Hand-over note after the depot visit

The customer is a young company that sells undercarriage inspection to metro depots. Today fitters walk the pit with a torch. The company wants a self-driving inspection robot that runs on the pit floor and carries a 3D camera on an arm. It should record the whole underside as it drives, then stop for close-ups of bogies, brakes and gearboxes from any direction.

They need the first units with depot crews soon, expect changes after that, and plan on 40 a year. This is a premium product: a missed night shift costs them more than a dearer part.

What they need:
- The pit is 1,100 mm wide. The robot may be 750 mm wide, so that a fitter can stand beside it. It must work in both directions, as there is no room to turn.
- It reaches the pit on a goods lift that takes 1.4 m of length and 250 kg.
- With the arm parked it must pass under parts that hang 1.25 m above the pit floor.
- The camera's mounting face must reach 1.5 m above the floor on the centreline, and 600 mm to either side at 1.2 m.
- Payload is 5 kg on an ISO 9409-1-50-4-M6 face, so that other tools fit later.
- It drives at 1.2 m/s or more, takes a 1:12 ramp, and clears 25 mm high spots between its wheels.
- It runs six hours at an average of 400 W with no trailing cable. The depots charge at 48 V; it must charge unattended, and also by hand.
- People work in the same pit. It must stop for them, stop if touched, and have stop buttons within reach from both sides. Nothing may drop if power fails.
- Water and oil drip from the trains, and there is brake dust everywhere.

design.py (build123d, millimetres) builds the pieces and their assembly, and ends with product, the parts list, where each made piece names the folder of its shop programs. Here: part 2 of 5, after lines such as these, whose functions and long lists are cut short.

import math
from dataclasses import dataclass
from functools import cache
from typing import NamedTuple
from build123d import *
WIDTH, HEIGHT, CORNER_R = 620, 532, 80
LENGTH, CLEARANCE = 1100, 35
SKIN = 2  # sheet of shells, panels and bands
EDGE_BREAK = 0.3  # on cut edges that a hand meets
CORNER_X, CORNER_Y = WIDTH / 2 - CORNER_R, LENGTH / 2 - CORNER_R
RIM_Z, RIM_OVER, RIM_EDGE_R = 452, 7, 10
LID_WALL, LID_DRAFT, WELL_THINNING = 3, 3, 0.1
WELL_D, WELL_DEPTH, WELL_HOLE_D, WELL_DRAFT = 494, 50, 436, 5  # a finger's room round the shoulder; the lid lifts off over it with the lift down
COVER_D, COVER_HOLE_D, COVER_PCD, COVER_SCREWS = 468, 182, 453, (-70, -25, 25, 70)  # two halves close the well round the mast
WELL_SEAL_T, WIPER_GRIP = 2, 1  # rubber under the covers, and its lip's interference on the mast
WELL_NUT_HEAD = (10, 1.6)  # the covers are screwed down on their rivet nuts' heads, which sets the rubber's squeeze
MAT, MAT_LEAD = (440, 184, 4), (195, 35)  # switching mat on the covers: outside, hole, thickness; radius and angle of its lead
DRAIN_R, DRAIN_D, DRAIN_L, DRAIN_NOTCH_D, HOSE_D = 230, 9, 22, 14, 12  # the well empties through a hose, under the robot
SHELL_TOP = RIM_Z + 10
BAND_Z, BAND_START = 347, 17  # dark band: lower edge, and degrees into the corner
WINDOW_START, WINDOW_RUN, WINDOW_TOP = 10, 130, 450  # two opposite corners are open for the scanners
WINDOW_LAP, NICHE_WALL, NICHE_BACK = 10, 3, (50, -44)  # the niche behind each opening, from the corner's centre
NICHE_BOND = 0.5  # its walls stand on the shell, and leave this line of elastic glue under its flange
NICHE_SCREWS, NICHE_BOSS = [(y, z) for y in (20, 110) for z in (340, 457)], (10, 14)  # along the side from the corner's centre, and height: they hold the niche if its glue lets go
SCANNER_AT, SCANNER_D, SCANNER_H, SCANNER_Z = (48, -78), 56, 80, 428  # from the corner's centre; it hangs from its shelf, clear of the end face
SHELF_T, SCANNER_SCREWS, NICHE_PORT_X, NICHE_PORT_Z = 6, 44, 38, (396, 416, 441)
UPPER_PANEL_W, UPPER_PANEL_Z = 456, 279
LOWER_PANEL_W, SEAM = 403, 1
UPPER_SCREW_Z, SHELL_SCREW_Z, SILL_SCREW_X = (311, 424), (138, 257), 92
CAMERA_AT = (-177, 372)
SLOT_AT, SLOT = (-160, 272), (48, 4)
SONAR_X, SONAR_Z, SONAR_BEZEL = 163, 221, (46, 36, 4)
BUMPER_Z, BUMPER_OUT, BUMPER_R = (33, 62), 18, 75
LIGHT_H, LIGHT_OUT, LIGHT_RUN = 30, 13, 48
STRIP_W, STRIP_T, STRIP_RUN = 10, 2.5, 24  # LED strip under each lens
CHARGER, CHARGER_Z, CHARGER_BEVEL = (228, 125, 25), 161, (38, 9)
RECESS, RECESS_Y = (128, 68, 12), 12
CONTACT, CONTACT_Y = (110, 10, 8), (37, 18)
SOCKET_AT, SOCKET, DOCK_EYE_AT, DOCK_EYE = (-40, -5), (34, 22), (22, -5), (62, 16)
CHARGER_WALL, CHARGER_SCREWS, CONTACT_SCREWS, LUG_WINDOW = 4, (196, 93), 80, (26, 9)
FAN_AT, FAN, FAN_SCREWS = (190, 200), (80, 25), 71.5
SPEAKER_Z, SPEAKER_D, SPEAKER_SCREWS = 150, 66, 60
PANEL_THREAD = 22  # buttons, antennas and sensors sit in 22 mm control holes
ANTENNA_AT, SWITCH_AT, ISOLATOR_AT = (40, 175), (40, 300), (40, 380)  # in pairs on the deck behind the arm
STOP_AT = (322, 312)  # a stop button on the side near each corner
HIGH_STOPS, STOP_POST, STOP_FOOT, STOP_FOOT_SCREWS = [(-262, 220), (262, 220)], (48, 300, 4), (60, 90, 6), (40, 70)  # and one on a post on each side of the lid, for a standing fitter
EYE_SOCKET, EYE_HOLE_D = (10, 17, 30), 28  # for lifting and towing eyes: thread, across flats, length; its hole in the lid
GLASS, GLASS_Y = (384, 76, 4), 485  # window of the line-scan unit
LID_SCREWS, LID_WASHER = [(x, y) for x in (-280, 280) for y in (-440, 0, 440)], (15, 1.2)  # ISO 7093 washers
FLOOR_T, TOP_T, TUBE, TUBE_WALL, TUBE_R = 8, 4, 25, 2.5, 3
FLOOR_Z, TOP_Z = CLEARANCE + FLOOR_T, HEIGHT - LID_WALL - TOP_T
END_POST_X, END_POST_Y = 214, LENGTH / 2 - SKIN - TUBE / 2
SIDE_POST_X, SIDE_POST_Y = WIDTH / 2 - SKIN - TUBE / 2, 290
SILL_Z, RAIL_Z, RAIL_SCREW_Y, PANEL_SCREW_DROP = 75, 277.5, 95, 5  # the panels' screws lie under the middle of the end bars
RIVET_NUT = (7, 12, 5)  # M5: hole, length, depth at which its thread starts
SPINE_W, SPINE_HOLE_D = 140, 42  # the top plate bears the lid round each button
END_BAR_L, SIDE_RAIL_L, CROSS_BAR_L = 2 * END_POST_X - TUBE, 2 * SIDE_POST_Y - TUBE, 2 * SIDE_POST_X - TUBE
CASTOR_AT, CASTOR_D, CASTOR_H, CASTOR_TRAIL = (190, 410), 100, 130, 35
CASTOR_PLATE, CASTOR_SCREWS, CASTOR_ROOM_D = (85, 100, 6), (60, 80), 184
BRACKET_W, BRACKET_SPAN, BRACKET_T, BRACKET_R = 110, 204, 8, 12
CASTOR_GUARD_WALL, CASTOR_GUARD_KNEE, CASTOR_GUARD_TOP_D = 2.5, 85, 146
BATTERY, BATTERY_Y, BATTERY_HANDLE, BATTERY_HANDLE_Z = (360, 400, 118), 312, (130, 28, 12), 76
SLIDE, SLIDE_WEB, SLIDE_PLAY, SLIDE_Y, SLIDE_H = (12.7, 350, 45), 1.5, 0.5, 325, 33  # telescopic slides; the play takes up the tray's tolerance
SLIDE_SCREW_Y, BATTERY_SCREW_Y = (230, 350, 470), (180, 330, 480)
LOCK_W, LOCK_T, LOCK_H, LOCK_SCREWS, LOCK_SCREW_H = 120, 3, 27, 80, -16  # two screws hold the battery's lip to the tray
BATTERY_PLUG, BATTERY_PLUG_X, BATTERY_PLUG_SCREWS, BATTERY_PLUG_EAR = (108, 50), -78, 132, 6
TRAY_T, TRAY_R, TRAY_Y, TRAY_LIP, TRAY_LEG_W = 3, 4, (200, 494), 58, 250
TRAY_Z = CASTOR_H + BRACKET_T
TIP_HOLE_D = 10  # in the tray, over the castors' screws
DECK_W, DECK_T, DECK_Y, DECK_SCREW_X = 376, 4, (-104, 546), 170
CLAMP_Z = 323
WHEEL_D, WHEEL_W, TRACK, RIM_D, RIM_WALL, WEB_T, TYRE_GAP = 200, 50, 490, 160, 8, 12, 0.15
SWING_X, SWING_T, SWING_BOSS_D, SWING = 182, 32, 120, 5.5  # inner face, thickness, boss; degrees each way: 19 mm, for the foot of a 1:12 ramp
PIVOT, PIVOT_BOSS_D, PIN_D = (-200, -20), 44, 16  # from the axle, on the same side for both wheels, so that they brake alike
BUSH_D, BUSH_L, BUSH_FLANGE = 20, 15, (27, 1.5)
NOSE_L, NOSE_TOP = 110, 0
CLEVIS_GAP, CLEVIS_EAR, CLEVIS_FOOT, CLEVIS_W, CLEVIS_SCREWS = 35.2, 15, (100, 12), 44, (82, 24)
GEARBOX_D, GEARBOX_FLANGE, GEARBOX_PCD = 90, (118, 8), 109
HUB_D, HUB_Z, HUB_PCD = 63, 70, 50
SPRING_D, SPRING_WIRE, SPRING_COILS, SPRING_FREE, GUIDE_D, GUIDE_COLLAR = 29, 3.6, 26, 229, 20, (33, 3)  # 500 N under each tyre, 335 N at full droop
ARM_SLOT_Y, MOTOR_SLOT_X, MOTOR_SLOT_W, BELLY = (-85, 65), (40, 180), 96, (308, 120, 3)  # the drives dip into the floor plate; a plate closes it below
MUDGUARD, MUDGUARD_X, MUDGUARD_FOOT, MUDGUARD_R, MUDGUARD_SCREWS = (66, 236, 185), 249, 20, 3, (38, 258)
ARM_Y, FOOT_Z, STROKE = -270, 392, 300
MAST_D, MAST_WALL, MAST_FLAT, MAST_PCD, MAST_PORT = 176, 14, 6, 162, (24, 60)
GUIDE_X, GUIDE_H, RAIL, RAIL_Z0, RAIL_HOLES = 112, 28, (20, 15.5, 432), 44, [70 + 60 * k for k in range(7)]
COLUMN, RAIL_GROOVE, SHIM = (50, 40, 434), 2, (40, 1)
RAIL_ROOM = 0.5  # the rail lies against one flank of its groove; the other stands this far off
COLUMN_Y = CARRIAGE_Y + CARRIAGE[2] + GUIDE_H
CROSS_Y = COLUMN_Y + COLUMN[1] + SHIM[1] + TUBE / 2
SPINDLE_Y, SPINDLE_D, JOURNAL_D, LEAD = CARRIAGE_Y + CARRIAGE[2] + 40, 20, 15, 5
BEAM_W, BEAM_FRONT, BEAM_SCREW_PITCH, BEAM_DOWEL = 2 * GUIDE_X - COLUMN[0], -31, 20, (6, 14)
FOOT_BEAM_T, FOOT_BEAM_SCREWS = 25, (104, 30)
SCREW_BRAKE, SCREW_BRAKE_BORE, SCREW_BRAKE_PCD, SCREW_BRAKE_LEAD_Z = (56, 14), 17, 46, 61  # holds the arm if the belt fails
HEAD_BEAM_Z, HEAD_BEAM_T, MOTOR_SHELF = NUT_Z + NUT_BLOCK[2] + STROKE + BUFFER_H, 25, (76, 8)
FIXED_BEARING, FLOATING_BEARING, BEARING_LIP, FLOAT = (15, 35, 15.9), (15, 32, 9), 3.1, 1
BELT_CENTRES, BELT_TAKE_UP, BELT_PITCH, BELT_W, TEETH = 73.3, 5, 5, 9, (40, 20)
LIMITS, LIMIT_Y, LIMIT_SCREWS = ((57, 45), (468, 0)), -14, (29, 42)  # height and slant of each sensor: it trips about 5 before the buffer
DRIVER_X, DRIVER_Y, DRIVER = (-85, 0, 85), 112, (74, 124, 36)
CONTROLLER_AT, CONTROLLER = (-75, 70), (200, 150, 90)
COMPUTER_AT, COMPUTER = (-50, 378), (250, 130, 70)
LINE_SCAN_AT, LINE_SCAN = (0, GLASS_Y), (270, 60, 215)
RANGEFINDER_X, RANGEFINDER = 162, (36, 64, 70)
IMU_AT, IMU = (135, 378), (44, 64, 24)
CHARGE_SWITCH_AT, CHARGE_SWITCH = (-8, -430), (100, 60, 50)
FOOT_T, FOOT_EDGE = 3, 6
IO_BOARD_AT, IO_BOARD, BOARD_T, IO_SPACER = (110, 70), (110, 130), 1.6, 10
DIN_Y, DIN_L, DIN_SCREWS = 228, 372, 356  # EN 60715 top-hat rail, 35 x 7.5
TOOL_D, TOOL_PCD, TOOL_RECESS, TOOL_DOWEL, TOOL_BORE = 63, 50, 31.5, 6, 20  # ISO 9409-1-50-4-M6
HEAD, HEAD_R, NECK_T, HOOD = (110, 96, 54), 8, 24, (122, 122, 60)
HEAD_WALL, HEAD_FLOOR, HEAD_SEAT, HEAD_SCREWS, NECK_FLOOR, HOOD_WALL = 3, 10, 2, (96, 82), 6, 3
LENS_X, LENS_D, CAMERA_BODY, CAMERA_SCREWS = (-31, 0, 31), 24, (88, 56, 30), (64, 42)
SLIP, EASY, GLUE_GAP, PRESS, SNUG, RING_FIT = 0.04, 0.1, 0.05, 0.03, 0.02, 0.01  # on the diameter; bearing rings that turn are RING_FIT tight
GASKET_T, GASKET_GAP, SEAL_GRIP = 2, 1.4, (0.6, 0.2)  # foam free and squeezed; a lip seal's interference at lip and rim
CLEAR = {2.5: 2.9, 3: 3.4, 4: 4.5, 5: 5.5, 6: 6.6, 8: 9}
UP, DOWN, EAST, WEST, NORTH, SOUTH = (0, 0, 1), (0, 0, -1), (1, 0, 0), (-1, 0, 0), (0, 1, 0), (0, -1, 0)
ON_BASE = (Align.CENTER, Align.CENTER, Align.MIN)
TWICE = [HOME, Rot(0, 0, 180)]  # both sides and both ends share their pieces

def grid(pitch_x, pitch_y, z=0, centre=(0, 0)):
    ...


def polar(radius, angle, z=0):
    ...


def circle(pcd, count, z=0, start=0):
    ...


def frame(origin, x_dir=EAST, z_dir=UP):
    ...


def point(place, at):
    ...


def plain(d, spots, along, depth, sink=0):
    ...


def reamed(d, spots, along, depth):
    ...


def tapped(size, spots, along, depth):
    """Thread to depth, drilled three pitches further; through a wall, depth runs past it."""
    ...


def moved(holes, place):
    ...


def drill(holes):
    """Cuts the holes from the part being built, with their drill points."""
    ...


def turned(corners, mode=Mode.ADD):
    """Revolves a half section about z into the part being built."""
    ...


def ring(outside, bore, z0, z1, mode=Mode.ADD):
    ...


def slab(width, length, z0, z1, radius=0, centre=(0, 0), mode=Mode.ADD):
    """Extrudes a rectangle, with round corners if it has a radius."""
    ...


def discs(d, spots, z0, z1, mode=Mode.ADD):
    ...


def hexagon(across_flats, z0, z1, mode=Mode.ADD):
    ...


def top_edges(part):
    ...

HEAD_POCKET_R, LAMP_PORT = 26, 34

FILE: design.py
def head_housing_holes():
    return (plain(CLEAR[6], circle(TOOL_PCD, 4, 0, 45), UP, HEAD_FLOOR + 1) + plain(TOOL_BORE, [(0, 0, 0)], UP, HEAD_FLOOR + 1)
            + reamed(TOOL_DOWEL + 0.03, circle(TOOL_PCD, 1, 0, -90), UP, HEAD_FLOOR + 1) + tapped(4, grid(*HEAD_SCREWS, HEAD[2]), DOWN, 15))


@cache
def make_head_housing():
    with BuildPart() as housing:
        slab(HEAD[0], HEAD[1], 0, HEAD[2], HEAD_R)
        slab(HEAD[0] - 2 * HEAD_WALL, HEAD[1] - 2 * HEAD_WALL, HEAD_FLOOR, HEAD[2], HEAD_POCKET_R, mode=Mode.SUBTRACT)
        turned([(0, 0), (TOOL_D + 1, 0), (TOOL_D, 0.5), (TOOL_D, HEAD_SEAT), (0, HEAD_SEAT)], Mode.SUBTRACT)
        drill(head_housing_holes())
    return housing.part


def head_neck_holes():
    t = NECK_FLOOR
    return (plain(CLEAR[4], grid(*HEAD_SCREWS, NECK_T), DOWN, NECK_T + 1) + plain(CLEAR[3], grid(*CAMERA_SCREWS, t), DOWN, t + 1)
            + plain(LENS_D + 1, [(x, 0, t) for x in LENS_X], DOWN, t + 1) + plain(8, [(0, -LAMP_PORT, t)], DOWN, t + 1))


@cache
def make_head_neck():
    """Carries the camera and takes its heat."""
    with BuildPart() as neck:
        slab(HEAD[0], HEAD[1], 0, NECK_T, HEAD_R)
        slab(HEAD[0] - 2 * HEAD_WALL, HEAD[1] - 2 * HEAD_WALL, NECK_FLOOR, NECK_T, HEAD_POCKET_R, mode=Mode.SUBTRACT)
        drill(head_neck_holes())
    return neck.part


HEAD_WINDOW, WINDOW_OPENING, WINDOW_SCREWS = (HOOD[0] - 6, HOOD[1] - 6, 2), HOOD[0] - 12, 102
WINDOW_SEAT = HOOD[2] - HEAD_WINDOW[2]  # flush, so that drips run off
WINDOW_LEDGE = WINDOW_SEAT - GASKET_GAP


@cache
def make_head_hood():
    with BuildPart() as hood:
        slab(HOOD[0], HOOD[1], 0, HOOD[2], HEAD_R + 2)
        fillet(hood.edges().group_by(Axis.Z)[0], HOOD_WALL)
        slab(HOOD[0] - 2 * HOOD_WALL, HOOD[1] - 2 * HOOD_WALL, HOOD_WALL, WINDOW_LEDGE - HOOD_WALL, HEAD_R, mode=Mode.SUBTRACT)
        slab(WINDOW_OPENING, WINDOW_OPENING, HOOD_WALL, HOOD[2], 4, mode=Mode.SUBTRACT)
        slab(HEAD_WINDOW[0] + 1, HEAD_WINDOW[1] + 1, WINDOW_LEDGE, HOOD[2], HEAD_R, mode=Mode.SUBTRACT)
        discs(12, grid(WINDOW_SCREWS, WINDOW_SCREWS), WINDOW_SEAT - 15, WINDOW_LEDGE)
        discs(6.5, grid(WINDOW_SCREWS, WINDOW_SCREWS), WINDOW_LEDGE, WINDOW_SEAT)
        discs(2.3, grid(WINDOW_SCREWS, WINDOW_SCREWS), WINDOW_SEAT - 15, WINDOW_SEAT, Mode.SUBTRACT)
        slab(CAMERA_BODY[0] + 2, CAMERA_BODY[1] - 2, 0, HOOD_WALL, 6, mode=Mode.SUBTRACT)
        discs(CLEAR[4], grid(*HEAD_SCREWS), 0, HOOD_WALL, Mode.SUBTRACT)
        discs(8, [(0, -LAMP_PORT)], 0, HOOD_WALL, Mode.SUBTRACT)
    return hood.part


def camera_holes():
    return tapped(3, grid(*CAMERA_SCREWS), DOWN, 7)


@cache
def make_stereo_camera():
    """Two cameras with a pattern projector between them."""
    with BuildPart() as camera:
        slab(CAMERA_BODY[0], CAMERA_BODY[1], -CAMERA_BODY[2], 0, 8)
        discs(LENS_D, [(x, 0) for x in LENS_X], 0, NECK_T + HOOD[2] - 10)
        discs(LENS_D - 5, [(x, 0) for x in LENS_X], NECK_T + HOOD[2] - 13, NECK_T + HOOD[2], Mode.SUBTRACT)
        drill(camera_holes())
    return camera.part


@cache
def make_head_lamp():
    with BuildPart() as lamp:
        slab(76, 14, 0, 40, 3)
    return lamp.part


@cache
def make_window_gasket():
    """A frame of closed-cell foam between hood and window."""
    with BuildPart() as gasket:
        slab(HEAD_WINDOW[0], HEAD_WINDOW[1], 0, GASKET_T, HEAD_R - 0.5)
        slab(WINDOW_OPENING, WINDOW_OPENING, 0, GASKET_T, 4, mode=Mode.SUBTRACT)
    return gasket.part


@cache
def make_head_window():
    """Comes off to reach lamps and camera."""
    with BuildPart() as window:
        slab(HEAD_WINDOW[0], HEAD_WINDOW[1], 0, HEAD_WINDOW[2], HEAD_R - 0.5)
        discs(CLEAR[3], grid(WINDOW_SCREWS, WINDOW_SCREWS), 0, HEAD_WINDOW[2], Mode.SUBTRACT)
    return window.part


# ================================================================ Frame
def mirrored(at):
    return [(i * at[0], k * at[1]) for i in (-1, 1) for k in (-1, 1)]


def foot_spots(size, centre=(0, 0), z=0):
    """The screws of a unit's foot flange: two on a narrow one, else four."""
    if size[0] < 50:
        return [(centre[0], centre[1] + k * (size[1] / 2 - FOOT_EDGE), z) for k in (-1, 1)]
    return grid(size[0] - 2 * FOOT_EDGE, size[1] - 2 * FOOT_EDGE, z, centre)


CLEVIS_X = SWING_X + SWING_T / 2
FOOT_BEAM_Y = (BEAM_FRONT, -BEAM_FRONT)
DRAIN_AT = (0, ARM_Y - DRAIN_R)
EYE_SPOTS = mirrored((END_POST_X, END_POST_Y - (TUBE + EYE_SOCKET[1]) / 2))


def clevis_spots(k, z):
    return grid(*CLEVIS_SCREWS, z, (k * CLEVIS_X, PIVOT[0]))


def foot_beam_spots(z, y=0):
    return grid(*FOOT_BEAM_SCREWS, z, (0, y + sum(FOOT_BEAM_Y) / 2))


def floor_holes():
    units = [at for x in DRIVER_X for at in foot_spots(DRIVER, (x, DRIVER_Y), FLOOR_T)] + foot_spots(CHARGE_SWITCH, CHARGE_SWITCH_AT, FLOOR_T)
    units += [at for k in (-1, 1) for at in grid(*MUDGUARD_SCREWS, FLOOR_T, (k * MUDGUARD_X, 0))]
    return (tapped(8, clevis_spots(-1, FLOOR_T) + clevis_spots(1, FLOOR_T) + foot_beam_spots(FLOOR_T, SPINDLE_Y), DOWN, FLOOR_T + 3)
            + tapped(4, units, DOWN, FLOOR_T + 2))


@cache
def make_floor_plate():
    inset = SKIN + 1
    with BuildPart() as plate:
        with BuildSketch():
            RectangleRounded(WIDTH - 2 * inset, LENGTH - 2 * inset, CORNER_R - inset)
            with Locations(mirrored(CASTOR_AT)):
                Circle(CASTOR_ROOM_D / 2, mode=Mode.SUBTRACT)
            with Locations((-TRACK / 2, 0), (TRACK / 2, 0)):
                RectangleRounded(WHEEL_W + 12, WHEEL_D, 6, mode=Mode.SUBTRACT)
            with Locations([(k * CLEVIS_X, sum(ARM_SLOT_Y) / 2) for k in (-1, 1)]):
                RectangleRounded(SWING_T + 32, ARM_SLOT_Y[1] - ARM_SLOT_Y[0], 6, mode=Mode.SUBTRACT)
            with Locations([(k * sum(MOTOR_SLOT_X) / 2, 0) for k in (-1, 1)]):
                RectangleRounded(MOTOR_SLOT_X[1] - MOTOR_SLOT_X[0], MOTOR_SLOT_W, 6, mode=Mode.SUBTRACT)
            with Locations(DRAIN_AT):
                Circle(HOSE_D / 2 + 0.5, mode=Mode.SUBTRACT)
        extrude(amount=FLOOR_T)
        drill(floor_holes())
    return plate.part


@cache
def make_belly_plate():
    with BuildPart() as plate:
        slab(BELLY[0], BELLY[1], 0, BELLY[2], 10)
    return plate.part


def top_plate_holes():
    return plain(RIVET_NUT[0], [(*at, TOP_T) for at in LID_SCREWS + high_stop_screws()], DOWN, TOP_T + 1)


def lid_fittings():
    return [(k * x, y) for x, y in (ANTENNA_AT, SWITCH_AT, ISOLATOR_AT) for k in (-1, 1)]


def high_stop_screws():
    return [(x + dx, y + dy) for x, y in HIGH_STOPS for dx, dy, _ in grid(*STOP_FOOT_SCREWS)]


@cache
def make_top_plate():
    inset = 8
    with BuildPart() as plate:
        with BuildSketch():
            RectangleRounded(WIDTH - 2 * inset, LENGTH - 2 * inset, CORNER_R - inset)
            with Locations((0, ARM_Y)):
                Circle(WELL_D / 2 + 12, mode=Mode.SUBTRACT)
            with Locations((0, -80)):
                RectangleRounded(320, 160, 20, mode=Mode.SUBTRACT)
            with Locations(grid(SPINE_W + 140, 190, 0, (0, 225))):
                RectangleRounded(140, 160, 20, mode=Mode.SUBTRACT)
            with Locations(lid_fittings() + HIGH_STOPS):
                Circle(SPINE_HOLE_D / 2, mode=Mode.SUBTRACT)
            with Locations((0, GLASS_Y)):
                RectangleRounded(GLASS[0] + 4, GLASS[1] + 4, 8, mode=Mode.SUBTRACT)
            with Locations(EYE_SPOTS):
                Circle(EYE_SOCKET[0] / 2 + 0.5, mode=Mode.SUBTRACT)
        extrude(amount=TOP_T)
        drill(top_plate_holes())
    return plate.part


@cache
def make_eye_socket():
    """A long nut, welded in the angle between an end post and the top plate."""
    d, across_flats, length = EYE_SOCKET
    with BuildPart() as nut:
        hexagon(across_flats, 0, length)
        ring(d, 0, 0, length, Mode.SUBTRACT)
    return nut.part


def square_tube(z0, z1):
    slab(TUBE, TUBE, z0, z1, TUBE_R)
    slab(TUBE - 2 * TUBE_WALL, TUBE - 2 * TUBE_WALL, z0, z1, TUBE_R - TUBE_WALL, mode=Mode.SUBTRACT)


def in_wall(spots, along):
    """A tube's wall is too thin for a thread: these holes take rivet nuts."""
    return plain(RIVET_NUT[0], spots, along, TUBE_WALL + 1)


def post_holes():
    """-y faces the skin."""
    return (in_wall([(0, -TUBE / 2, z - FLOOR_Z) for z in SHELL_SCREW_Z + UPPER_SCREW_Z], NORTH)
            + in_wall([(0, TUBE / 2, CLAMP_Z - FLOOR_Z)], SOUTH))


@cache
def make_post():
    with BuildPart() as post:
        square_tube(0, TOP_Z - FLOOR_Z)
        drill(post_holes())
    return post.part


def end_bar_holes():
    """Bars lie along z, with x up and +y to the skin."""
    return (in_wall([(-PANEL_SCREW_DROP, TUBE / 2, k * SILL_SCREW_X) for k in (-1, 1)], SOUTH)
            + in_wall([(TUBE / 2, 0, k * DECK_SCREW_X) for k in (-1, 1)], WEST))


@cache
def make_end_bar():
    with BuildPart() as bar:
        square_tube(-END_BAR_L / 2, END_BAR_L / 2)
        drill(end_bar_holes())
    return bar.part


def side_rail_holes():
    return in_wall([(0, TUBE / 2, k * RAIL_SCREW_Y) for k in (-1, 1)], SOUTH)


@cache
def make_side_rail():
    with BuildPart() as rail:
        square_tube(-SIDE_RAIL_L / 2, SIDE_RAIL_L / 2)
        drill(side_rail_holes())
    return rail.part


def cross_bar_holes():
    return (plain(CLEAR[8], [(0, TUBE / 2, k * GUIDE_X) for k in (-1, 1)], SOUTH, TUBE + 1)
            + plain(CLEAR[8], [(TUBE / 2, 0, k * CLEVIS_X) for k in (-1, 1)], WEST, TUBE + 1)
            + tapped(5, [(-TUBE / 2, 0, k * BATTERY_PLUG_SCREWS / 2 - BATTERY_PLUG_X) for k in (-1, 1)], EAST, 12)
            + tapped(5, [(TUBE / 2, 0, k * DECK_SCREW_X) for k in (-1, 1)], WEST, 14))


@cache
def make_cross_bar():
    """Solid, since the lift's and the springs' screws clamp through it."""
    with BuildPart() as bar:
        slab(TUBE, TUBE, -CROSS_BAR_L / 2, CROSS_BAR_L / 2)
        drill(cross_bar_holes())
    return bar.part


def folded(plane, path, t, radius, width):
    """Sheet along a path on its outside, bent to the left at each corner; width lies evenly about the plane."""
    spots = [Vector(at) for at in path]
    left = [Vector(-(b - a).Y, (b - a).X).normalized() * t for a, b in zip(spots, spots[1:])]
    inside = [spots[0] + left[0], *[at + a + b for at, a, b in zip(spots[1:], left, left[1:])], spots[-1] + left[-1]]
    with BuildSketch(plane) as profile:
        with BuildLine():
            FilletPolyline(*spots, radius=radius + t)
            FilletPolyline(*inside, radius=radius)
            Line(spots[0], inside[0])
            Line(spots[-1], inside[-1])
        make_face()
    extrude(profile.sketch, width / 2, both=True)


def castor_bracket_holes():
    return tapped(8, grid(*CASTOR_SCREWS), UP, BRACKET_T + 3)


@cache
def make_castor_bracket():
    """A bridge over the castor, drawn with its legs up."""
    leg, half = TRAY_Z - FLOOR_Z, BRACKET_SPAN / 2
    with BuildPart() as bracket:
        folded(Plane.YZ, [(-half, leg), (-half, 0), (half, 0), (half, leg)], BRACKET_T, BRACKET_R, BRACKET_W)
        drill(castor_bracket_holes())
    return bracket.part


@cache
def make_castor_guard():
    """A cup under each bracket: what the castor throws up stays outside the body."""
    outside, wall, top_d = CASTOR_ROOM_D - EASY, CASTOR_GUARD_WALL, CASTOR_GUARD_TOP_D
    with BuildPart() as guard:
        turned([(outside - 2 * wall, CLEARANCE), (outside, CLEARANCE), (outside, CASTOR_GUARD_KNEE), (top_d, CASTOR_H), (0, CASTOR_H),
                (0, CASTOR_H - wall), (top_d - 1.3 * wall, CASTOR_H - wall), (outside - 2 * wall, CASTOR_GUARD_KNEE)])
        slab(CASTOR_PLATE[0] + 2, CASTOR_PLATE[1] + 2, 0, CASTOR_H, 9, mode=Mode.SUBTRACT)
    return guard.part


TRAY_W, TRAY_LEG_OUT = BATTERY[0] + 2 * (SLIDE[0] + SLIDE_PLAY + TRAY_T), 18
LOCK_Y = BATTERY_Y + BATTERY[1] / 2 - LOCK_T


def tip_spots():
    x, y = CASTOR_AT
    return grid(2 * x - CASTOR_SCREWS[0], CASTOR_SCREWS[1], 0, (0, y))


def lock_spots(y):
    return [(k * LOCK_SCREWS / 2, y, LOCK_SCREW_H) for k in (-1, 1)]


def tray_holes():
    """For the rivet nuts of the slides and of the battery's lock."""
    lips = [hole for k in (-1, 1) for hole in in_wall([(k * (TRAY_W / 2 - TRAY_T), y, SLIDE_H) for y in SLIDE_SCREW_Y], (k, 0, 0))]
    return lips + in_wall(lock_spots(LOCK_Y), SOUTH)


@cache
def make_battery_tray():
    """A channel on the far castor brackets, with a leg down to the floor plate and a tab for the battery's lock."""
    near, far = TRAY_Y
    with BuildPart() as tray:
        folded(Plane.XZ.offset(-(near + far) / 2), [(-TRAY_W / 2, TRAY_LIP), (-TRAY_W / 2, 0), (TRAY_W / 2, 0), (TRAY_W / 2, TRAY_LIP)], TRAY_T, TRAY_R, far - near)
        folded(Plane.YZ, [(near, TRAY_T), (near - TRAY_LEG_OUT, TRAY_T), (near - TRAY_LEG_OUT, FLOOR_Z - TRAY_Z)], TRAY_T, TRAY_R, TRAY_LEG_W)
        folded(Plane.YZ, [(LOCK_Y, -LOCK_H), (LOCK_Y, TRAY_T), (far, TRAY_T)], TRAY_T, TRAY_R, LOCK_W)
        drill(tray_holes())
        discs(TIP_HOLE_D, tip_spots(), 0, TRAY_T, Mode.SUBTRACT)
    return tray.part


DECK_UNITS = [(CONTROLLER, CONTROLLER_AT), (COMPUTER, COMPUTER_AT), (LINE_SCAN, LINE_SCAN_AT), (IMU, IMU_AT),
              (RANGEFINDER, (-RANGEFINDER_X, GLASS_Y)), (RANGEFINDER, (RANGEFINDER_X, GLASS_Y))]


def io_board_spots(z=0, centre=(0, 0)):
    return grid(IO_BOARD[0] - 10, IO_BOARD[1] - 10, z, centre)


def deck_spots(z):
    return [(k * DECK_SCREW_X, y, z) for k in (-1, 1) for y in (CROSS_Y, END_POST_Y)]


def deck_holes():
    units = [at for size, centre in DECK_UNITS for at in foot_spots(size, centre, DECK_T)] + [(k * DIN_SCREWS / 2, DIN_Y, DECK_T) for k in (-1, 1)]
    return tapped(4, units, DOWN, DECK_T + 2) + tapped(3, io_board_spots(DECK_T, IO_BOARD_AT), DOWN, DECK_T + 2)


@cache
def make_deck():
    """The electronics slide in on it from the far end."""
    with BuildPart() as deck:
        with BuildSketch():
            with Locations((0, sum(DECK_Y) / 2)):
                RectangleRounded(DECK_W, DECK_Y[1] - DECK_Y[0], 6)
            with Locations(deck_spots(0)):
                Circle(CLEAR[5] / 2, mode=Mode.SUBTRACT)
        extrude(amount=DECK_T)
        drill(deck_holes())
    return deck.part


NICHE_X = CORNER_R * math.sin(math.radians(WINDOW_START))


def behind_skin(depth, mode):
    """All that lies so deep in the body, seen from the centre of the near right corner."""
    slab(WIDTH - 2 * depth, LENGTH - 2 * depth, 0, HEIGHT, CORNER_R - depth, (-CORNER_X, CORNER_Y), mode)


def niche_room(wall, mode):
    far = 2 * CORNER_R
    with BuildSketch(Plane.XY.offset(BAND_Z - wall)) as plan:
        Polygon((NICHE_X, -far), (far, -far), (far, WINDOW_RUN), (CORNER_R - SKIN, WINDOW_RUN), NICHE_BACK, (NICHE_X, NICHE_BACK[1]), align=None)
        offset(amount=wall, kind=Kind.INTERSECTION)
    extrude(plan.sketch, WINDOW_TOP - BAND_Z + 2 * wall, UP, mode=mode)


def scanner_spots(z, centre=(0, 0)):
    return [(centre[0] + k * SCANNER_SCREWS / 2, centre[1], z) for k in (-1, 1)]


def niche_ports():
    return [(NICHE_PORT_X, NICHE_BACK[1] + NICHE_WALL, z) for z in NICHE_PORT_Z]


def niche_screw_spots(depth):
    return [(CORNER_R - depth, y, z) for y, z in NICHE_SCREWS]


@cache
def make_scanner_shelf():
    """A niche that closes the body behind an open corner, with the shelf from which the scanner hangs; the corner's centre is the origin."""
    (x, y), r, left, back = SCANNER_AT, SCANNER_D / 2, NICHE_X - WINDOW_LAP, WINDOW_RUN + WINDOW_LAP
    brace = Vector(NICHE_BACK) + (Vector(CORNER_R - SKIN, WINDOW_RUN) - Vector(NICHE_BACK)) / 5
    with BuildPart() as niche:
        slab(CORNER_R - left, CORNER_R + back, BAND_Z - WINDOW_LAP, WINDOW_TOP + WINDOW_LAP, centre=((CORNER_R + left) / 2, (back - CORNER_R) / 2))
        behind_skin(SKIN + NICHE_BOND + NICHE_WALL, Mode.SUBTRACT)
        behind_skin(SKIN + NICHE_BOND, Mode.INTERSECT)
        niche_room(NICHE_WALL, Mode.ADD)
        behind_skin(SKIN, Mode.INTERSECT)
        niche_room(0, Mode.SUBTRACT)
        with BuildSketch(Plane.XY.offset(SCANNER_Z)):
            Polygon((x - r, y), (x + r, y), (brace.X, brace.Y), NICHE_BACK, (x - r, NICHE_BACK[1]), align=None)
            with Locations(SCANNER_AT):
                Circle(r)
            with Locations(scanner_spots(0, SCANNER_AT)):
                Circle(CLEAR[4] / 2, mode=Mode.SUBTRACT)
        extrude(amount=SHELF_T, dir=UP)
        for d, depth in ((NICHE_BOSS[0], SKIN + NICHE_BOND), (6, SKIN)):  # each boss has a pad that stands on the shell, with glue round it
            with Locations(seats(niche_screw_spots(depth), WEST)):
                Cylinder(d / 2, NICHE_BOSS[1], align=ON_BASE)
        drill(plain(LEAD_HOLE_D, niche_ports(), SOUTH, NICHE_WALL + 1) + plain(2.3, niche_screw_spots(SKIN), WEST, 12))
    return niche.part


@cache
def make_io_board():
    with BuildPart() as board:
        with BuildSketch():
            RectangleRounded(*IO_BOARD, 3)
            with Locations(io_board_spots()):
                Circle(1.6, mode=Mode.SUBTRACT)
        extrude(amount=BOARD_T)
    return board.part


# ================================================================ Skin: x along the sheet, y up, z inward
def shell_screw_spots():
    return [(k * SIDE_POST_Y, z) for k in (-1, 1) for z in (SHELL_SCREW_Z[0], UPPER_SCREW_Z[0])] + [(k * RAIL_SCREW_Y, RAIL_Z) for k in (-1, 1)]


LIGHT_Z = BUMPER_Z[1] + LIGHT_H / 2
LIGHT_PORT, BUMPER_PORT, END_PORT, LEAD_HOLE_D = CORNER_Y - 15, (150, 53), (100, 50), 8
SHELL_PORTS = [(-LIGHT_PORT, LIGHT_Z), (LIGHT_PORT, LIGHT_Z), BUMPER_PORT]
STOP_SPOTS = [(k * STOP_AT[0], STOP_AT[1]) for k in (-1, 1)]
BAND_END = CORNER_Y - WINDOW_RUN


def corner_wedge(start, run):
    """Plan of what lies in a corner from start degrees, and run further along the side."""
    tip = Vector(CORNER_Y, CORNER_R) + Vector(polar(2 * CORNER_R, -start))
    return [(CORNER_Y - run, -CORNER_R), (tip.X, -CORNER_R), (tip.X, tip.Y), (CORNER_Y, CORNER_R), (CORNER_Y - run, CORNER_R)]


SHELL_REACH, BAND_H = (WIDTH - LOWER_PANEL_W) / 2 - SEAM, RIM_Z - BAND_Z - 0.5


def shell_cutouts():
    with BuildSketch() as cutouts:
        with Locations(shell_screw_spots()):
            Circle(CLEAR[5] / 2)
        with Locations(grid(FAN_SCREWS, FAN_SCREWS, 0, FAN_AT)):
            Circle(CLEAR[4] / 2)
        with Locations(FAN_AT):  # vent
            with GridLocations(0, 8, 1, 8):
                SlotOverall(62, 5)
        with Locations(SHELL_PORTS):
            Circle(LEAD_HOLE_D / 2)
        with Locations([(CORNER_Y - y, z) for y, z in NICHE_SCREWS]):
            Circle(CLEAR[3] / 2)
        with Locations(STOP_SPOTS):
            Circle(PANEL_THREAD / 2 + 0.25)
    return cutouts.sketch


@cache
def make_side_shell():
    """One side with both its corners; one is open for a scanner. Outline, opening and vent have their edges broken."""
    half = LENGTH / 2
    with BuildPart() as shell:
        folded(Plane.XZ.offset(-(CLEARANCE + SHELL_TOP) / 2), [(-half, SHELL_REACH), (-half, 0), (half, 0), (half, SHELL_REACH)], SKIN, CORNER_R - SKIN, SHELL_TOP - CLEARANCE)
        with BuildSketch(Plane.XZ.offset(-BAND_Z)):
            Polygon(*corner_wedge(WINDOW_START, WINDOW_RUN), align=None)
        extrude(amount=WINDOW_TOP - BAND_Z, dir=NORTH, mode=Mode.SUBTRACT)
        extrude(shell_cutouts(), SKIN, mode=Mode.SUBTRACT)
        cut_faces = shell.faces().filter_by(Plane.XZ) + shell.faces().filter_by(Plane.XY).group_by(Axis.Z)[-1]
        cut_faces += [face for face in shell.faces().filter_by(GeomType.PLANE) if math.isclose(face.area, SKIN * (WINDOW_TOP - BAND_Z), rel_tol=0.01)]
        chamfer([edge for face in cut_faces for edge in face.edges() if edge.length > 2 * SKIN], EDGE_BREAK)
        drill(plain(CLEAR[5], [(-half, z, WIDTH / 2 - END_POST_X) for z in SHELL_SCREW_Z + UPPER_SCREW_Z], EAST, LENGTH))
    return shell.part


@cache
def make_window_band():
    """The smoked band from a scanner's opening along the side and round the other corner; its outer face is z = 0."""
    half = LENGTH / 2 + SKIN
    with BuildPart() as band:
        folded(Plane.XZ.offset(-BAND_H / 2), [(-half, 2 * CORNER_R), (-half, 0), (BAND_END, 0)], SKIN, CORNER_R, BAND_H)
        with BuildSketch(Plane.XZ):
            Polygon(*[(-x, z + SKIN) for x, z in corner_wedge(BAND_START, LENGTH)[::-1]], align=None)
        extrude(amount=BAND_H, dir=NORTH, mode=Mode.INTERSECT)
    return band.part


def upper_screw_spots():
    return [(k * END_POST_X, z) for k in (-1, 1) for z in UPPER_SCREW_Z]


@cache
def make_upper_panel():
    """End panels are drawn as seen from outside, z pointing out."""
    with BuildPart() as panel:
        with BuildSketch():
            with Locations((0, UPPER_PANEL_Z)):
                RectangleRounded(UPPER_PANEL_W, RIM_Z - SEAM - UPPER_PANEL_Z, 3, align=(Align.CENTER, Align.MIN))
            with Locations(upper_screw_spots()):
                Circle(CLEAR[5] / 2, mode=Mode.SUBTRACT)
            with Locations(CAMERA_AT):
                Circle(PANEL_THREAD / 2 + 0.25, mode=Mode.SUBTRACT)
        extrude(amount=SKIN)
    return panel.part


def bar_screw_spots(bar_z, z=0):
    return [(k * SILL_SCREW_X, bar_z - PANEL_SCREW_DROP, z) for k in (-1, 1)]


def lower_panel_outline(top):
    with BuildSketch() as outline:
        with Locations((0, CLEARANCE)):
            RectangleRounded(LOWER_PANEL_W, top - CLEARANCE, 2, align=(Align.CENTER, Align.MIN))
        with Locations(bar_screw_spots(SILL_Z)):
            Circle(CLEAR[5] / 2, mode=Mode.SUBTRACT)
        with Locations((-SONAR_X, SONAR_Z), (SONAR_X, SONAR_Z)):
            Circle(PANEL_THREAD / 2 + 0.25, mode=Mode.SUBTRACT)
        with Locations(END_PORT):
            Circle(LEAD_HOLE_D / 2, mode=Mode.SUBTRACT)
    return outline.sketch

@cache
def make_charging_panel():
    """Its top edge is clamped under the upper panel."""
    with BuildPart() as panel:
        extrude(lower_panel_outline(RAIL_Z + TUBE / 2), SKIN)
        with BuildSketch():
            with Locations(SLOT_AT):
                SlotOverall(*SLOT)
        extrude(amount=SKIN, mode=Mode.SUBTRACT)
        slab(RECESS[0], RECESS[1], 0, SKIN, 6, (0, CHARGER_Z + RECESS_Y), Mode.SUBTRACT)
        discs(CLEAR[4], grid(*CHARGER_SCREWS, 0, (0, CHARGER_Z)), 0, SKIN, Mode.SUBTRACT)
    return panel.part


@cache
def make_speaker_panel():
    """The battery's door at the far end: it comes off alone, between the corner lights"""
    with BuildPart() as panel:
        extrude(lower_panel_outline(UPPER_PANEL_Z - SEAM), SKIN)
        with BuildSketch():
            with Locations(bar_screw_spots(RAIL_Z)):
                Circle(CLEAR[5] / 2)
            with Locations((-CORNER_X, LIGHT_Z), (CORNER_X, LIGHT_Z)):
                Rectangle(2 * (LIGHT_RUN + SEAM), LIGHT_H + SEAM)
            with Locations((0, SPEAKER_Z)):
                with GridLocations(0, 8, 1, 6):
                    SlotOverall(46, 4)
                with GridLocations(SPEAKER_SCREWS, SPEAKER_SCREWS, 2, 2):
                    Circle(CLEAR[4] / 2)
        extrude(amount=SKIN, mode=Mode.SUBTRACT)
    return panel.part


LID_H = HEIGHT - RIM_Z


def lid_form(under, below=0):
    """The lid's shape, so far under its outer face; the rim's edge is z = 0."""
    top, over = LID_H - under, RIM_OVER - under + below * math.tan(math.radians(LID_DRAFT))
    in_well = max(under, WELL_THINNING)
    mouth, floor_z = WELL_D + 2 * in_well, LID_H - in_well - WELL_DEPTH
    with BuildPart() as well:
        turned([(0, floor_z), (mouth - 2 * WELL_DEPTH * math.tan(math.radians(WELL_DRAFT)), floor_z), (mouth, top), (0, top)])
        fillet(well.edges().group_by(Axis.Z)[0], 6 + in_well)
    with BuildPart() as form:
        with BuildSketch(Plane.XY.offset(-below)):
            RectangleRounded(WIDTH + 2 * over, LENGTH + 2 * over, CORNER_R + over)
        extrude(amount=top + below, taper=LID_DRAFT)
        add(Pos(0, ARM_Y) * well.part, mode=Mode.SUBTRACT)
        fillet(top_edges(form), RIM_EDGE_R - under)
    return form.part


GLASS_LAP, WELL_FLOOR = 7, LID_H - WELL_THINNING - WELL_DEPTH
COVER_PLACES = [Pos(0, ARM_Y, RIM_Z + WELL_FLOOR + WELL_NUT_HEAD[1]) * side for side in TWICE]


def cover_spots(z=0):
    return [polar(COVER_PCD / 2, angle, z) for angle in COVER_SCREWS]


def well_holes():
    return [h for side in TWICE for h in moved(plain(RIVET_NUT[0], cover_spots(), DOWN, LID_WALL + 1), Pos(0, ARM_Y, WELL_FLOOR) * side)]


def lid_holes():
    """The screws' holes are wide, since the lid grows more with heat than the frame."""
    return (plain(CLEAR[5] + 1, [(*at, LID_H) for at in LID_SCREWS + high_stop_screws()], DOWN, LID_WALL + 1)
            + plain(PANEL_THREAD + 0.5, [(*at, LID_H) for at in lid_fittings() + HIGH_STOPS], DOWN, LID_WALL + 1)
            + plain(EYE_HOLE_D, [(*at, LID_H) for at in EYE_SPOTS], DOWN, LID_WALL + 1) + plain(DRAIN_D, [(*DRAIN_AT, WELL_FLOOR)], DOWN, LID_WALL + 1))


def half_cover(hole_d, t, seam, screw_d, lead_d):
    """Half a ring, clear of the drain, with holes for its screws and for the mat's lead."""
    ring(COVER_D, hole_d, 0, t)
    split(bisect_by=Plane.YZ.offset(seam / 2), keep=Keep.TOP)
    discs(DRAIN_NOTCH_D, [(0, -DRAIN_R), (0, DRAIN_R)], 0, t, Mode.SUBTRACT)
    discs(screw_d, cover_spots(), 0, t, Mode.SUBTRACT)
    discs(lead_d, [polar(*MAT_LEAD)], 0, t, Mode.SUBTRACT)


@cache
def make_well_cover():
    with BuildPart() as cover:
        half_cover(COVER_HOLE_D, SKIN, SEAM, CLEAR[5] + 1, 6)
    return cover.part


@cache
def make_well_seal():
    """Under each cover: it seals on the lid, butts against its twin and wipes the mast"""
    with BuildPart() as seal:
        half_cover(MAST_D - WIPER_GRIP, WELL_SEAL_T, 0, WELL_NUT_HEAD[0] + 0.5, 3)
    return seal.part


@cache
def make_well_mat():
    """A hand or a tool in the well stops lift and arm"""
    with BuildPart() as mat:
        ring(MAT[0], MAT[1], 0, MAT[2])
        split(bisect_by=Plane.YZ.offset(SEAM / 2), keep=Keep.TOP)
    return mat.part


@cache
def make_drain():
    bore, outside = DRAIN_D - 2.5, DRAIN_D - EASY
    with BuildPart() as drain:
        turned([(bore, -DRAIN_L), (outside, -DRAIN_L, 0.5), (outside, 0), (DRAIN_D + 3, 0), (DRAIN_D + 3, 0.8), (bore, 0.8, 0.4)])
    return drain.part


@cache
def make_drain_hose():
    with BuildPart() as hose:
        ring(HOSE_D, DRAIN_D - 1, CLEARANCE - 1, RIM_Z + WELL_FLOOR - 2 * LID_WALL)
    return hose.part


@cache
def make_lid():
    with BuildPart() as lid:
        add(lid_form(0))
        add(lid_form(LID_WALL, 1), mode=Mode.SUBTRACT)
        discs(WELL_HOLE_D, [(0, ARM_Y)], 0, LID_H, Mode.SUBTRACT)
        slab(GLASS[0] - 2 * GLASS_LAP, GLASS[1] - 2 * GLASS_LAP, 0, LID_H, 6, (0, GLASS_Y), Mode.SUBTRACT)
        drill(lid_holes() + well_holes())
    return lid.part


@cache
def make_stop_post():
    """Brings a stop button up to a standing fitter's hand; its lead runs inside."""
    (width, length, foot), (d, height, wall) = STOP_FOOT, STOP_POST
    with BuildPart() as post:
        slab(width, length, 0, foot, 8)
        turned([(0, 0), (d + 10, 0), (d + 10, foot), (d, 4 * foot), (d, height, 2), (0, height)])
        discs(d - 2 * wall, [(0, 0)], 0, height - wall, Mode.SUBTRACT)
        discs(PANEL_THREAD + 0.5, [(0, 0)], 0, height, Mode.SUBTRACT)
        discs(CLEAR[5], grid(*STOP_FOOT_SCREWS), 0, foot, Mode.SUBTRACT)
    return post.part


def corner_band(out, run, z0, z1, mode=Mode.ADD):
    """What lies on the skin round one corner, and run further each way; the corner's centre is the origin."""
    size = 4 * CORNER_R
    with BuildSketch(Plane.XY.offset(z0)) as plan:
        with Locations((CORNER_R - size / 2, CORNER_R - size / 2)):
            RectangleRounded(size + 2 * out, size + 2 * out, CORNER_R + out)
            RectangleRounded(size, size, CORNER_R, mode=Mode.SUBTRACT)
        with Locations((-run, -run)):
            Rectangle(size, size, align=Align.MIN, mode=Mode.INTERSECT)
    extrude(plan.sketch, z1 - z0, mode=mode)


@cache
def make_light_lens():
    reach = CORNER_R + LIGHT_OUT
    with BuildPart() as lens:
        slab(4 * reach, 4 * reach, 0, LIGHT_H, reach, (-reach, -reach))
        fillet(top_edges(lens), LIGHT_OUT - 3)
        corner_band(LIGHT_OUT + 1, LIGHT_RUN, 0, LIGHT_H, Mode.INTERSECT)
        for plane in (Plane.XZ, Plane.YZ):  # each end sweeps down to the bumper
            with BuildSketch(plane):
                with Locations((-LIGHT_RUN, 4)):
                    Rectangle(22, LIGHT_H, align=Align.MIN)
                with Locations((22 - LIGHT_RUN, 4)):
                    Ellipse(22, LIGHT_H - 4, mode=Mode.SUBTRACT)
            extrude(amount=reach, both=True, mode=Mode.SUBTRACT)
        corner_band(STRIP_T + 4, STRIP_RUN + 4, (LIGHT_H - STRIP_W) / 2 - 2, (LIGHT_H + STRIP_W) / 2 + 2, Mode.SUBTRACT)
    return lens.part


RECESS_Z = CHARGER[2] - RECESS[2]
CHARGER_FLOOR = RECESS_Z - CHARGER_WALL - 2


def contact_spots(y, z):
    return [(k * CONTACT_SCREWS / 2, y, z) for k in (-1, 1)]


@cache
def make_charging_block():
    w, h, t = CHARGER
    with BuildPart() as block:
        with BuildSketch(Plane.YZ):
            Polygon((-h / 2, 0), (h / 2, 0), (h / 2, t), (CHARGER_BEVEL[0] - h / 2, t), (-h / 2, t - CHARGER_BEVEL[1]), align=None)
        extrude(amount=w / 2, both=True)
        fillet(block.edges().filter_by(Axis.Z), 9)
        fillet([e for e in block.edges() if e.bounding_box().min.Z > 1 and not (e.length > w - 1)], 3)
        slab(w - 2 * CHARGER_WALL, h - 2 * CHARGER_WALL, 0, t - CHARGER_BEVEL[1] - CHARGER_WALL, 5, mode=Mode.SUBTRACT)
        slab(w - 2 * CHARGER_WALL - 4, h - CHARGER_BEVEL[0] - 8, 0, t - CHARGER_WALL, 5, (0, CHARGER_BEVEL[0] / 2 - 2), Mode.SUBTRACT)
        slab(RECESS[0] + 2 * CHARGER_WALL, RECESS[1] + 2 * CHARGER_WALL, CHARGER_FLOOR, t - CHARGER_WALL, 6, (0, RECESS_Y))
        slab(RECESS[0], RECESS[1], RECESS_Z, t, 4, (0, RECESS_Y), Mode.SUBTRACT)
        discs(11, grid(*CHARGER_SCREWS), 0, t - CHARGER_BEVEL[1] - 1)
        discs(11, grid(*CHARGER_SCREWS)[1::2], 0, t - 2)
        discs(3.3, grid(*CHARGER_SCREWS), 0, 13, Mode.SUBTRACT)
        discs(CLEAR[4], [at for y in CONTACT_Y for at in contact_spots(y, 0)], 0, RECESS_Z, Mode.SUBTRACT)
        for y in CONTACT_Y:
            slab(*LUG_WINDOW, 0, RECESS_Z, 3, (5, y), Mode.SUBTRACT)
        for at, size in ((SOCKET_AT, SOCKET), (DOCK_EYE_AT, DOCK_EYE)):
            slab(size[0] - 5.6, size[1] - 5.6, 0, RECESS_Z, 0, at, Mode.SUBTRACT)
    return block.part


def contact_bar_holes():
    return tapped(4, contact_spots(0, 0) + [(0, 0, 0)], UP, CONTACT[2] + 2)


@cache
def make_contact_bar():
    with BuildPart() as bar:
        slab(CONTACT[0], CONTACT[1], 0, CONTACT[2])
        drill(contact_bar_holes())
    return bar.part


# ================================================================ Running gear
# The swing arm is drawn from the side: the axle is the origin, y is up, z points out to the wheel.
NOSE_BOTTOM = FLOOR_Z - WHEEL_D / 2 + (NOSE_L - 3 - PIVOT[0]) * math.sin(math.radians(SWING))
SPRING_Y = -CROSS_Y
SPRING_Z = (WHEEL_D / 2 + NOSE_TOP, RAIL_Z - TUBE / 2 - GUIDE_COLLAR[1])
GUIDE_L = RAIL_Z - TUBE / 2 - (WHEEL_D / 2 + PIVOT[1] + (NOSE_TOP - PIVOT[1]) / math.cos(math.radians(SWING))
                               + (SPRING_Y + GUIDE_D / 2 - 3 - PIVOT[0]) * math.tan(math.radians(SWING)))


def swing_arm_outline():
    with BuildSketch() as outline:
        Circle(SWING_BOSS_D / 2)
        with Locations((0, NOSE_BOTTOM)):
            RectangleRounded(NOSE_L, NOSE_TOP - NOSE_BOTTOM, 3, align=Align.MIN)
        with Locations((PIVOT[0] / 2, PIVOT[1])):
            SlotCenterToCenter(-PIVOT[0], PIVOT_BOSS_D)
        fillet([v for v in outline.vertices() if abs(math.hypot(v.X, v.Y) - SWING_BOSS_D / 2) < 0.01], 16)
    return outline.sketch


def gearbox_spots(z):
    return circle(GEARBOX_PCD, 8, z, 22.5)


def swing_arm_holes():
    """Tapped from both faces: the left arm is the right one turned over."""
    through = [hole._replace(depth=SWING_T + 1) for hole in tapped(5, gearbox_spots(0), UP, 14)]
    return through + tapped(5, gearbox_spots(SWING_T), DOWN, 14) + reamed(BUSH_D, [(*PIVOT, 0)], UP, SWING_T + 1)


def seat_section(d, z0, z1, lead_in=0.5):
    """A bore from its mouth at z0."""
    return [(0, z0), (d + 2 * lead_in, z0), (d, z0 + math.copysign(lead_in, z1 - z0)), (d, z1), (0, z1)]


@cache
def make_swing_arm():
    with BuildPart() as arm:
        extrude(swing_arm_outline(), SWING_T)
        for face in (0, SWING_T):
            turned(seat_section(GEARBOX_D, face, SWING_T / 2), Mode.SUBTRACT)
        drill(swing_arm_holes())
    return arm.part


CLEVIS_PIN_H = WHEEL_D / 2 + PIVOT[1] - FLOOR_Z
CLEVIS_OUT, CLEVIS_CROWN = CLEVIS_GAP + 2 * CLEVIS_EAR, 18


def clevis_outline():
    """Seen along the robot, standing on y = 0."""
    with BuildSketch() as outline:
        Rectangle(*CLEVIS_FOOT, align=(Align.CENTER, Align.MIN))
        Rectangle(CLEVIS_OUT, CLEVIS_PIN_H + CLEVIS_CROWN, align=(Align.CENTER, Align.MIN))
        with Locations((0, CLEVIS_FOOT[1])):
            Rectangle(CLEVIS_GAP, 2 * CLEVIS_PIN_H, align=(Align.CENTER, Align.MIN), mode=Mode.SUBTRACT)
    return outline.sketch


def clevis_holes():
    spots = [(x, CLEVIS_FOOT[1], CLEVIS_W / 2 + z) for x, z, _ in grid(*CLEVIS_SCREWS)]
    return plain(CLEAR[8], spots, SOUTH, CLEVIS_FOOT[1] + 1) + reamed(PIN_D - PRESS, [(-CLEVIS_OUT / 2, CLEVIS_PIN_H, CLEVIS_W / 2)], EAST, CLEVIS_OUT + 1)


@cache
def make_clevis():
    with BuildPart() as clevis:
        extrude(clevis_outline(), CLEVIS_W)
        drill(clevis_holes())
    return clevis.part


def spring_guide_section():
    """Its tip is the swing arm's upper stop."""
    collar_d, collar_t = GUIDE_COLLAR
    return [(0, -GUIDE_L), (GUIDE_D, -GUIDE_L, 3), (GUIDE_D, -collar_t), (collar_d, -collar_t, 0.5), (collar_d, 0, 0.5), (0, 0)]


def spring_guide_holes():
    return tapped(8, [(0, 0, 0)], DOWN, 18)


@cache
def make_spring_guide():
    with BuildPart() as guide:
        turned(spring_guide_section())
        drill(spring_guide_holes())
    return guide.part


@cache
def make_wheel_spring():
    with BuildPart() as spring:
        ring(SPRING_D, SPRING_D - 2 * SPRING_WIRE, 0, SPRING_Z[1] - SPRING_Z[0])
    return spring.part


@cache
def make_mudguard():
    """A hat over each wheel, between its swing arm and the skin."""
    width, span, height = MUDGUARD
    half, inner, toe = span / 2, span / 2 - SKIN, span / 2 + MUDGUARD_FOOT
    with BuildPart() as guard:
        for path in ([(half, height / 2), (half, height), (-half, height), (-half, height / 2)],
                     [(inner, height / 2), (inner, 0), (toe, 0)], [(-toe, 0), (-inner, 0), (-inner, height / 2)]):
            folded(Plane.YZ, path, SKIN, MUDGUARD_R, width)
        discs(CLEAR[4], grid(*MUDGUARD_SCREWS), 0, SKIN, Mode.SUBTRACT)
    return guard.part


WHEEL_Z = (TRACK - WHEEL_W) / 2 - SWING_X - HUB_Z  # the wheel's inner side, from the hub's face


def wheel_rim_section():
    inner, outer, bore, seat = WHEEL_Z, WHEEL_Z + WHEEL_W, RIM_D - 2 * RIM_WALL, RIM_D - TYRE_GAP
    return [(25, 0), (HUB_D, 0), (HUB_D, -3, 0.5), (bore, -3), (bore, inner, 1), (seat, inner, 1), (seat, outer, 1), (bore, outer, 1), (bore, WEB_T), (25, WEB_T, 1)]


def wheel_rim_holes():
    return plain(CLEAR[6], circle(HUB_PCD, 6, WEB_T), DOWN, WEB_T + 1)


@cache
def make_wheel_rim():
    with BuildPart() as rim:
        turned(wheel_rim_section())
        drill(wheel_rim_holes())
    return rim.part


@cache
def make_tyre():
    with BuildPart() as tyre:
        ring(WHEEL_D, RIM_D, WHEEL_Z, WHEEL_Z + WHEEL_W)
        fillet([e for e in tyre.edges().filter_by(GeomType.CIRCLE) if e.radius > RIM_D / 2 + 1], 5)
    return tyre.part


@cache
def make_wheel_drive():
    """Planetary hub gearbox, 80 mm servo motor, brake and encoder; the flange's face is z = 0."""
    flange_d, flange_t = GEARBOX_FLANGE
    with BuildPart() as drive:
        turned([(0, -26), (GEARBOX_D, -26), (GEARBOX_D, -flange_t), (flange_d, -flange_t, 0.5), (flange_d, 0, 0.5), (GEARBOX_D - SLIP, 0),
                (GEARBOX_D - SLIP, HUB_Z - 8, 1), (HUB_D + 0.1, HUB_Z - 8), (HUB_D + 0.1, HUB_Z - 38), (0, HUB_Z - 38)])
        slab(80, 80, -136, -26, 12)
        turned([(0, -174), (74, -174, 3), (74, -136), (0, -136)])
        slab(24, 16, -130, -100, 2, (0, 46))
        discs(CLEAR[5], gearbox_spots(0), -flange_t, 0, Mode.SUBTRACT)
    return drive.part


def wheel_hub_holes():
    return tapped(6, circle(HUB_PCD, 6, HUB_Z), DOWN, 14)


@cache
def make_wheel_hub():
    with BuildPart() as hub:
        turned([(0, HUB_Z - 37.9), (HUB_D - SLIP, HUB_Z - 37.9), (HUB_D - SLIP, HUB_Z, 0.5), (0, HUB_Z)])
        drill(wheel_hub_holes())
    return hub.part


@cache
def make_bush():
    with BuildPart() as bush:
        turned([(PIN_D + 0.08, -BUSH_FLANGE[1]), (BUSH_FLANGE[0], -BUSH_FLANGE[1]), (BUSH_FLANGE[0], 0), (BUSH_D + 0.04, 0), (BUSH_D + 0.04, BUSH_L, 0.5), (PIN_D + 0.08, BUSH_L)])
    return bush.part


CASTOR_AXLE = (0, -CASTOR_TRAIL, CASTOR_D / 2 - CASTOR_H)


@cache
def make_castor_plate():
    with BuildPart() as plate:
        slab(CASTOR_PLATE[0], CASTOR_PLATE[1], -CASTOR_PLATE[2], 0, 8)
        ring(68, 0, -15, -CASTOR_PLATE[2])
        turned([(0, -22.1), (30, -22.1), (30, -26), (0, -26)])
        ring(20, 0, -23, -15)
        discs(CLEAR[8], grid(*CASTOR_SCREWS), -CASTOR_PLATE[2], 0, Mode.SUBTRACT)
    return plate.part


@cache
def make_castor_fork():
    _, y, z = CASTOR_AXLE
    with BuildPart() as fork:
        with BuildSketch(Plane.YZ):
            Polygon((-27, -18), (y - 14, z), (y + 12, z - 7), (27, -18), align=None)
            with Locations((y, z)):
                Circle(14)
        extrude(amount=21, both=True)
        slab(34, 200, -200, 0, mode=Mode.SUBTRACT)
        ring(70, 20.1, -22, -15.1)
        with Locations(frame(CASTOR_AXLE, NORTH, EAST)):
            Cylinder(6, 46)
    return fork.part


@cache
def make_castor_wheel():
    with BuildPart() as wheel:
        turned([(12.1, -16.8), (26, -16.8), (30, -8), (74, -8), (78, -16), (CASTOR_D, -16, 3), (CASTOR_D, 16, 3), (78, 16), (74, 8), (30, 8), (26, 16.8), (12.1, 16.8)])
    return wheel.part


# ================================================================ Lift
BEAM_Z = (FLOOR_Z + FOOT_BEAM_T / 2, HEAD_BEAM_Z + HEAD_BEAM_T / 2)
BEAM_SCREW_Y = [COLUMN[1] / 2 + k * BEAM_SCREW_PITCH / 2 for k in (-1, 1)]  # from the column's front


def limit_places(origin=(0, 0, 0)):
    """The sensing spots on a column's side; x runs back along the sensor."""
    return [Pos(origin) * frame((COLUMN[0] / 2, LIMIT_Y, z), NORTH, EAST) * Rot(0, 0, slant) for z, slant in LIMITS]


def column_holes():
    """The rail's seat is y = 0, its foot z = 0."""
    half = COLUMN[0] / 2
    return (tapped(5, [(0, 0, z - FLOOR_Z) for z in RAIL_HOLES], NORTH, 12) + tapped(8, [(0, COLUMN[1], RAIL_Z - FLOOR_Z)], SOUTH, 18)
            + plain(CLEAR[8], [(half, y, z - FLOOR_Z) for y in BEAM_SCREW_Y for z in BEAM_Z], WEST, COLUMN[0] + 1)
            + tapped(3, [point(place, (x, 0, 0)) for place in limit_places((0, 0, -FLOOR_Z)) for x in LIMIT_SCREWS], WEST, 8)
            + reamed(BEAM_DOWEL[0] + PRESS, [(half, COLUMN[1] / 2, z - FLOOR_Z) for z in BEAM_Z], WEST, COLUMN[0] + 1))


@cache
def make_lift_column():
    """The rail is pushed against the +x flank of a milled groove, true to the sides that are dowelled to the beams."""
    with BuildPart() as column:
        slab(COLUMN[0], COLUMN[1] + RAIL_GROOVE, 0, COLUMN[2], centre=(0, (COLUMN[1] - RAIL_GROOVE) / 2))
        slab(RAIL[0] + RAIL_ROOM, RAIL_GROOVE, 0, COLUMN[2], centre=(-RAIL_ROOM / 2, -RAIL_GROOVE / 2), mode=Mode.SUBTRACT)
        drill(column_holes())
    return column.part


@cache
def make_shim():
    """Picked to fill the gap to the welded cross bar, so that no column is pulled askew."""
    with BuildPart() as shim:
        slab(SHIM[0], TUBE, 0, SHIM[1], 2)
        slab(SHIM[0], CLEAR[8], 0, SHIM[1], 4, ((CLEAR[8] - SHIM[0]) / 2, 0), Mode.SUBTRACT)
    return shim.part


def beam_dowel_spot(k, t, inward=0):
    """Beams have the ball screw at their origin."""
    return (k * (BEAM_W / 2 - inward), COLUMN_Y - SPINDLE_Y + COLUMN[1] / 2, t / 2)


def beam_end_holes(t):
    screws = [h for k in (-1, 1) for h in tapped(8, [(k * BEAM_W / 2, COLUMN_Y - SPINDLE_Y + y, t / 2) for y in BEAM_SCREW_Y], (-k, 0, 0), 22)]
    return screws + [h for k in (-1, 1) for h in reamed(BEAM_DOWEL[0] - PRESS, [beam_dowel_spot(k, t)], (-k, 0, 0), BEAM_DOWEL[1] / 2 + 1)]


SCREW_BRAKE_Z = FOOT_BEAM_T - SCREW_BRAKE[1]
FLOATING_Z = SCREW_BRAKE_Z - FLOAT - FLOATING_BEARING[2]


def screw_brake_spots(z):
    return circle(SCREW_BRAKE_PCD, 4, z, 45)


def foot_beam_holes():
    lead = (0, FOOT_BEAM_Y[1], SCREW_BRAKE_LEAD_Z - FLOOR_Z)
    return (plain(CLEAR[8], foot_beam_spots(FOOT_BEAM_T), DOWN, FOOT_BEAM_T + 1) + tapped(3, screw_brake_spots(SCREW_BRAKE_Z), DOWN, 6)
            + beam_end_holes(FOOT_BEAM_T) + plain(6, [lead], SOUTH, FOOT_BEAM_Y[1] - SCREW_BRAKE[0] / 2 + 2))


@cache
def make_foot_beam():
    with BuildPart() as beam:
        slab(BEAM_W, FOOT_BEAM_Y[1] - FOOT_BEAM_Y[0], 0, FOOT_BEAM_T, centre=(0, sum(FOOT_BEAM_Y) / 2))
        turned(seat_section(SCREW_BRAKE[0] + EASY, FOOT_BEAM_T, SCREW_BRAKE_Z), Mode.SUBTRACT)
        turned(seat_section(FLOATING_BEARING[1] + SNUG, 0, SCREW_BRAKE_Z), Mode.SUBTRACT)
        drill(foot_beam_holes())
    return beam.part


SCREW_BRAKE_SEAT = SCREW_BRAKE[1] - 3.2


@cache
def make_screw_brake():
    """Pressure plate and magnet body, with the slot in which the disc runs."""
    d, t = SCREW_BRAKE
    with BuildPart() as brake:
        ring(d, SCREW_BRAKE_BORE + 8, 0, t)
        ring(SCREW_BRAKE_PCD - 6, 0, 2, 4.5, Mode.SUBTRACT)
        discs(CLEAR[3], screw_brake_spots(0), 0, t, Mode.SUBTRACT)
        discs(6, screw_brake_spots(0), SCREW_BRAKE_SEAT, t, Mode.SUBTRACT)
    return brake.part


@cache
def make_screw_brake_disc():
    with BuildPart() as disc:
        ring(SCREW_BRAKE_BORE + 7, SCREW_BRAKE_BORE, 1, SCREW_BRAKE[1] - 1)
        ring(SCREW_BRAKE_PCD - 7, SCREW_BRAKE_BORE, 2.1, 4.4)
    return disc.part


RETAINER_Z = BEARING_LIP + FIXED_BEARING[2]
MOTOR_SHELF_Y = BELT_CENTRES - MOTOR_SHELF[0] / 2


def head_beam_outline():
    with BuildSketch() as outline:
        with Locations((0, BEAM_FRONT)):
            Rectangle(BEAM_W, MOTOR_SHELF_Y - BEAM_FRONT, align=(Align.CENTER, Align.MIN))
        with Locations((0, BELT_CENTRES - 8)):
            RectangleRounded(MOTOR_SHELF[0], MOTOR_SHELF[0] + 14, 8)
        fillet([v for v in outline.vertices() if abs(v.Y - MOTOR_SHELF_Y) < 0.01 and abs(v.X) < MOTOR_SHELF[0]], 12)
    return outline.sketch
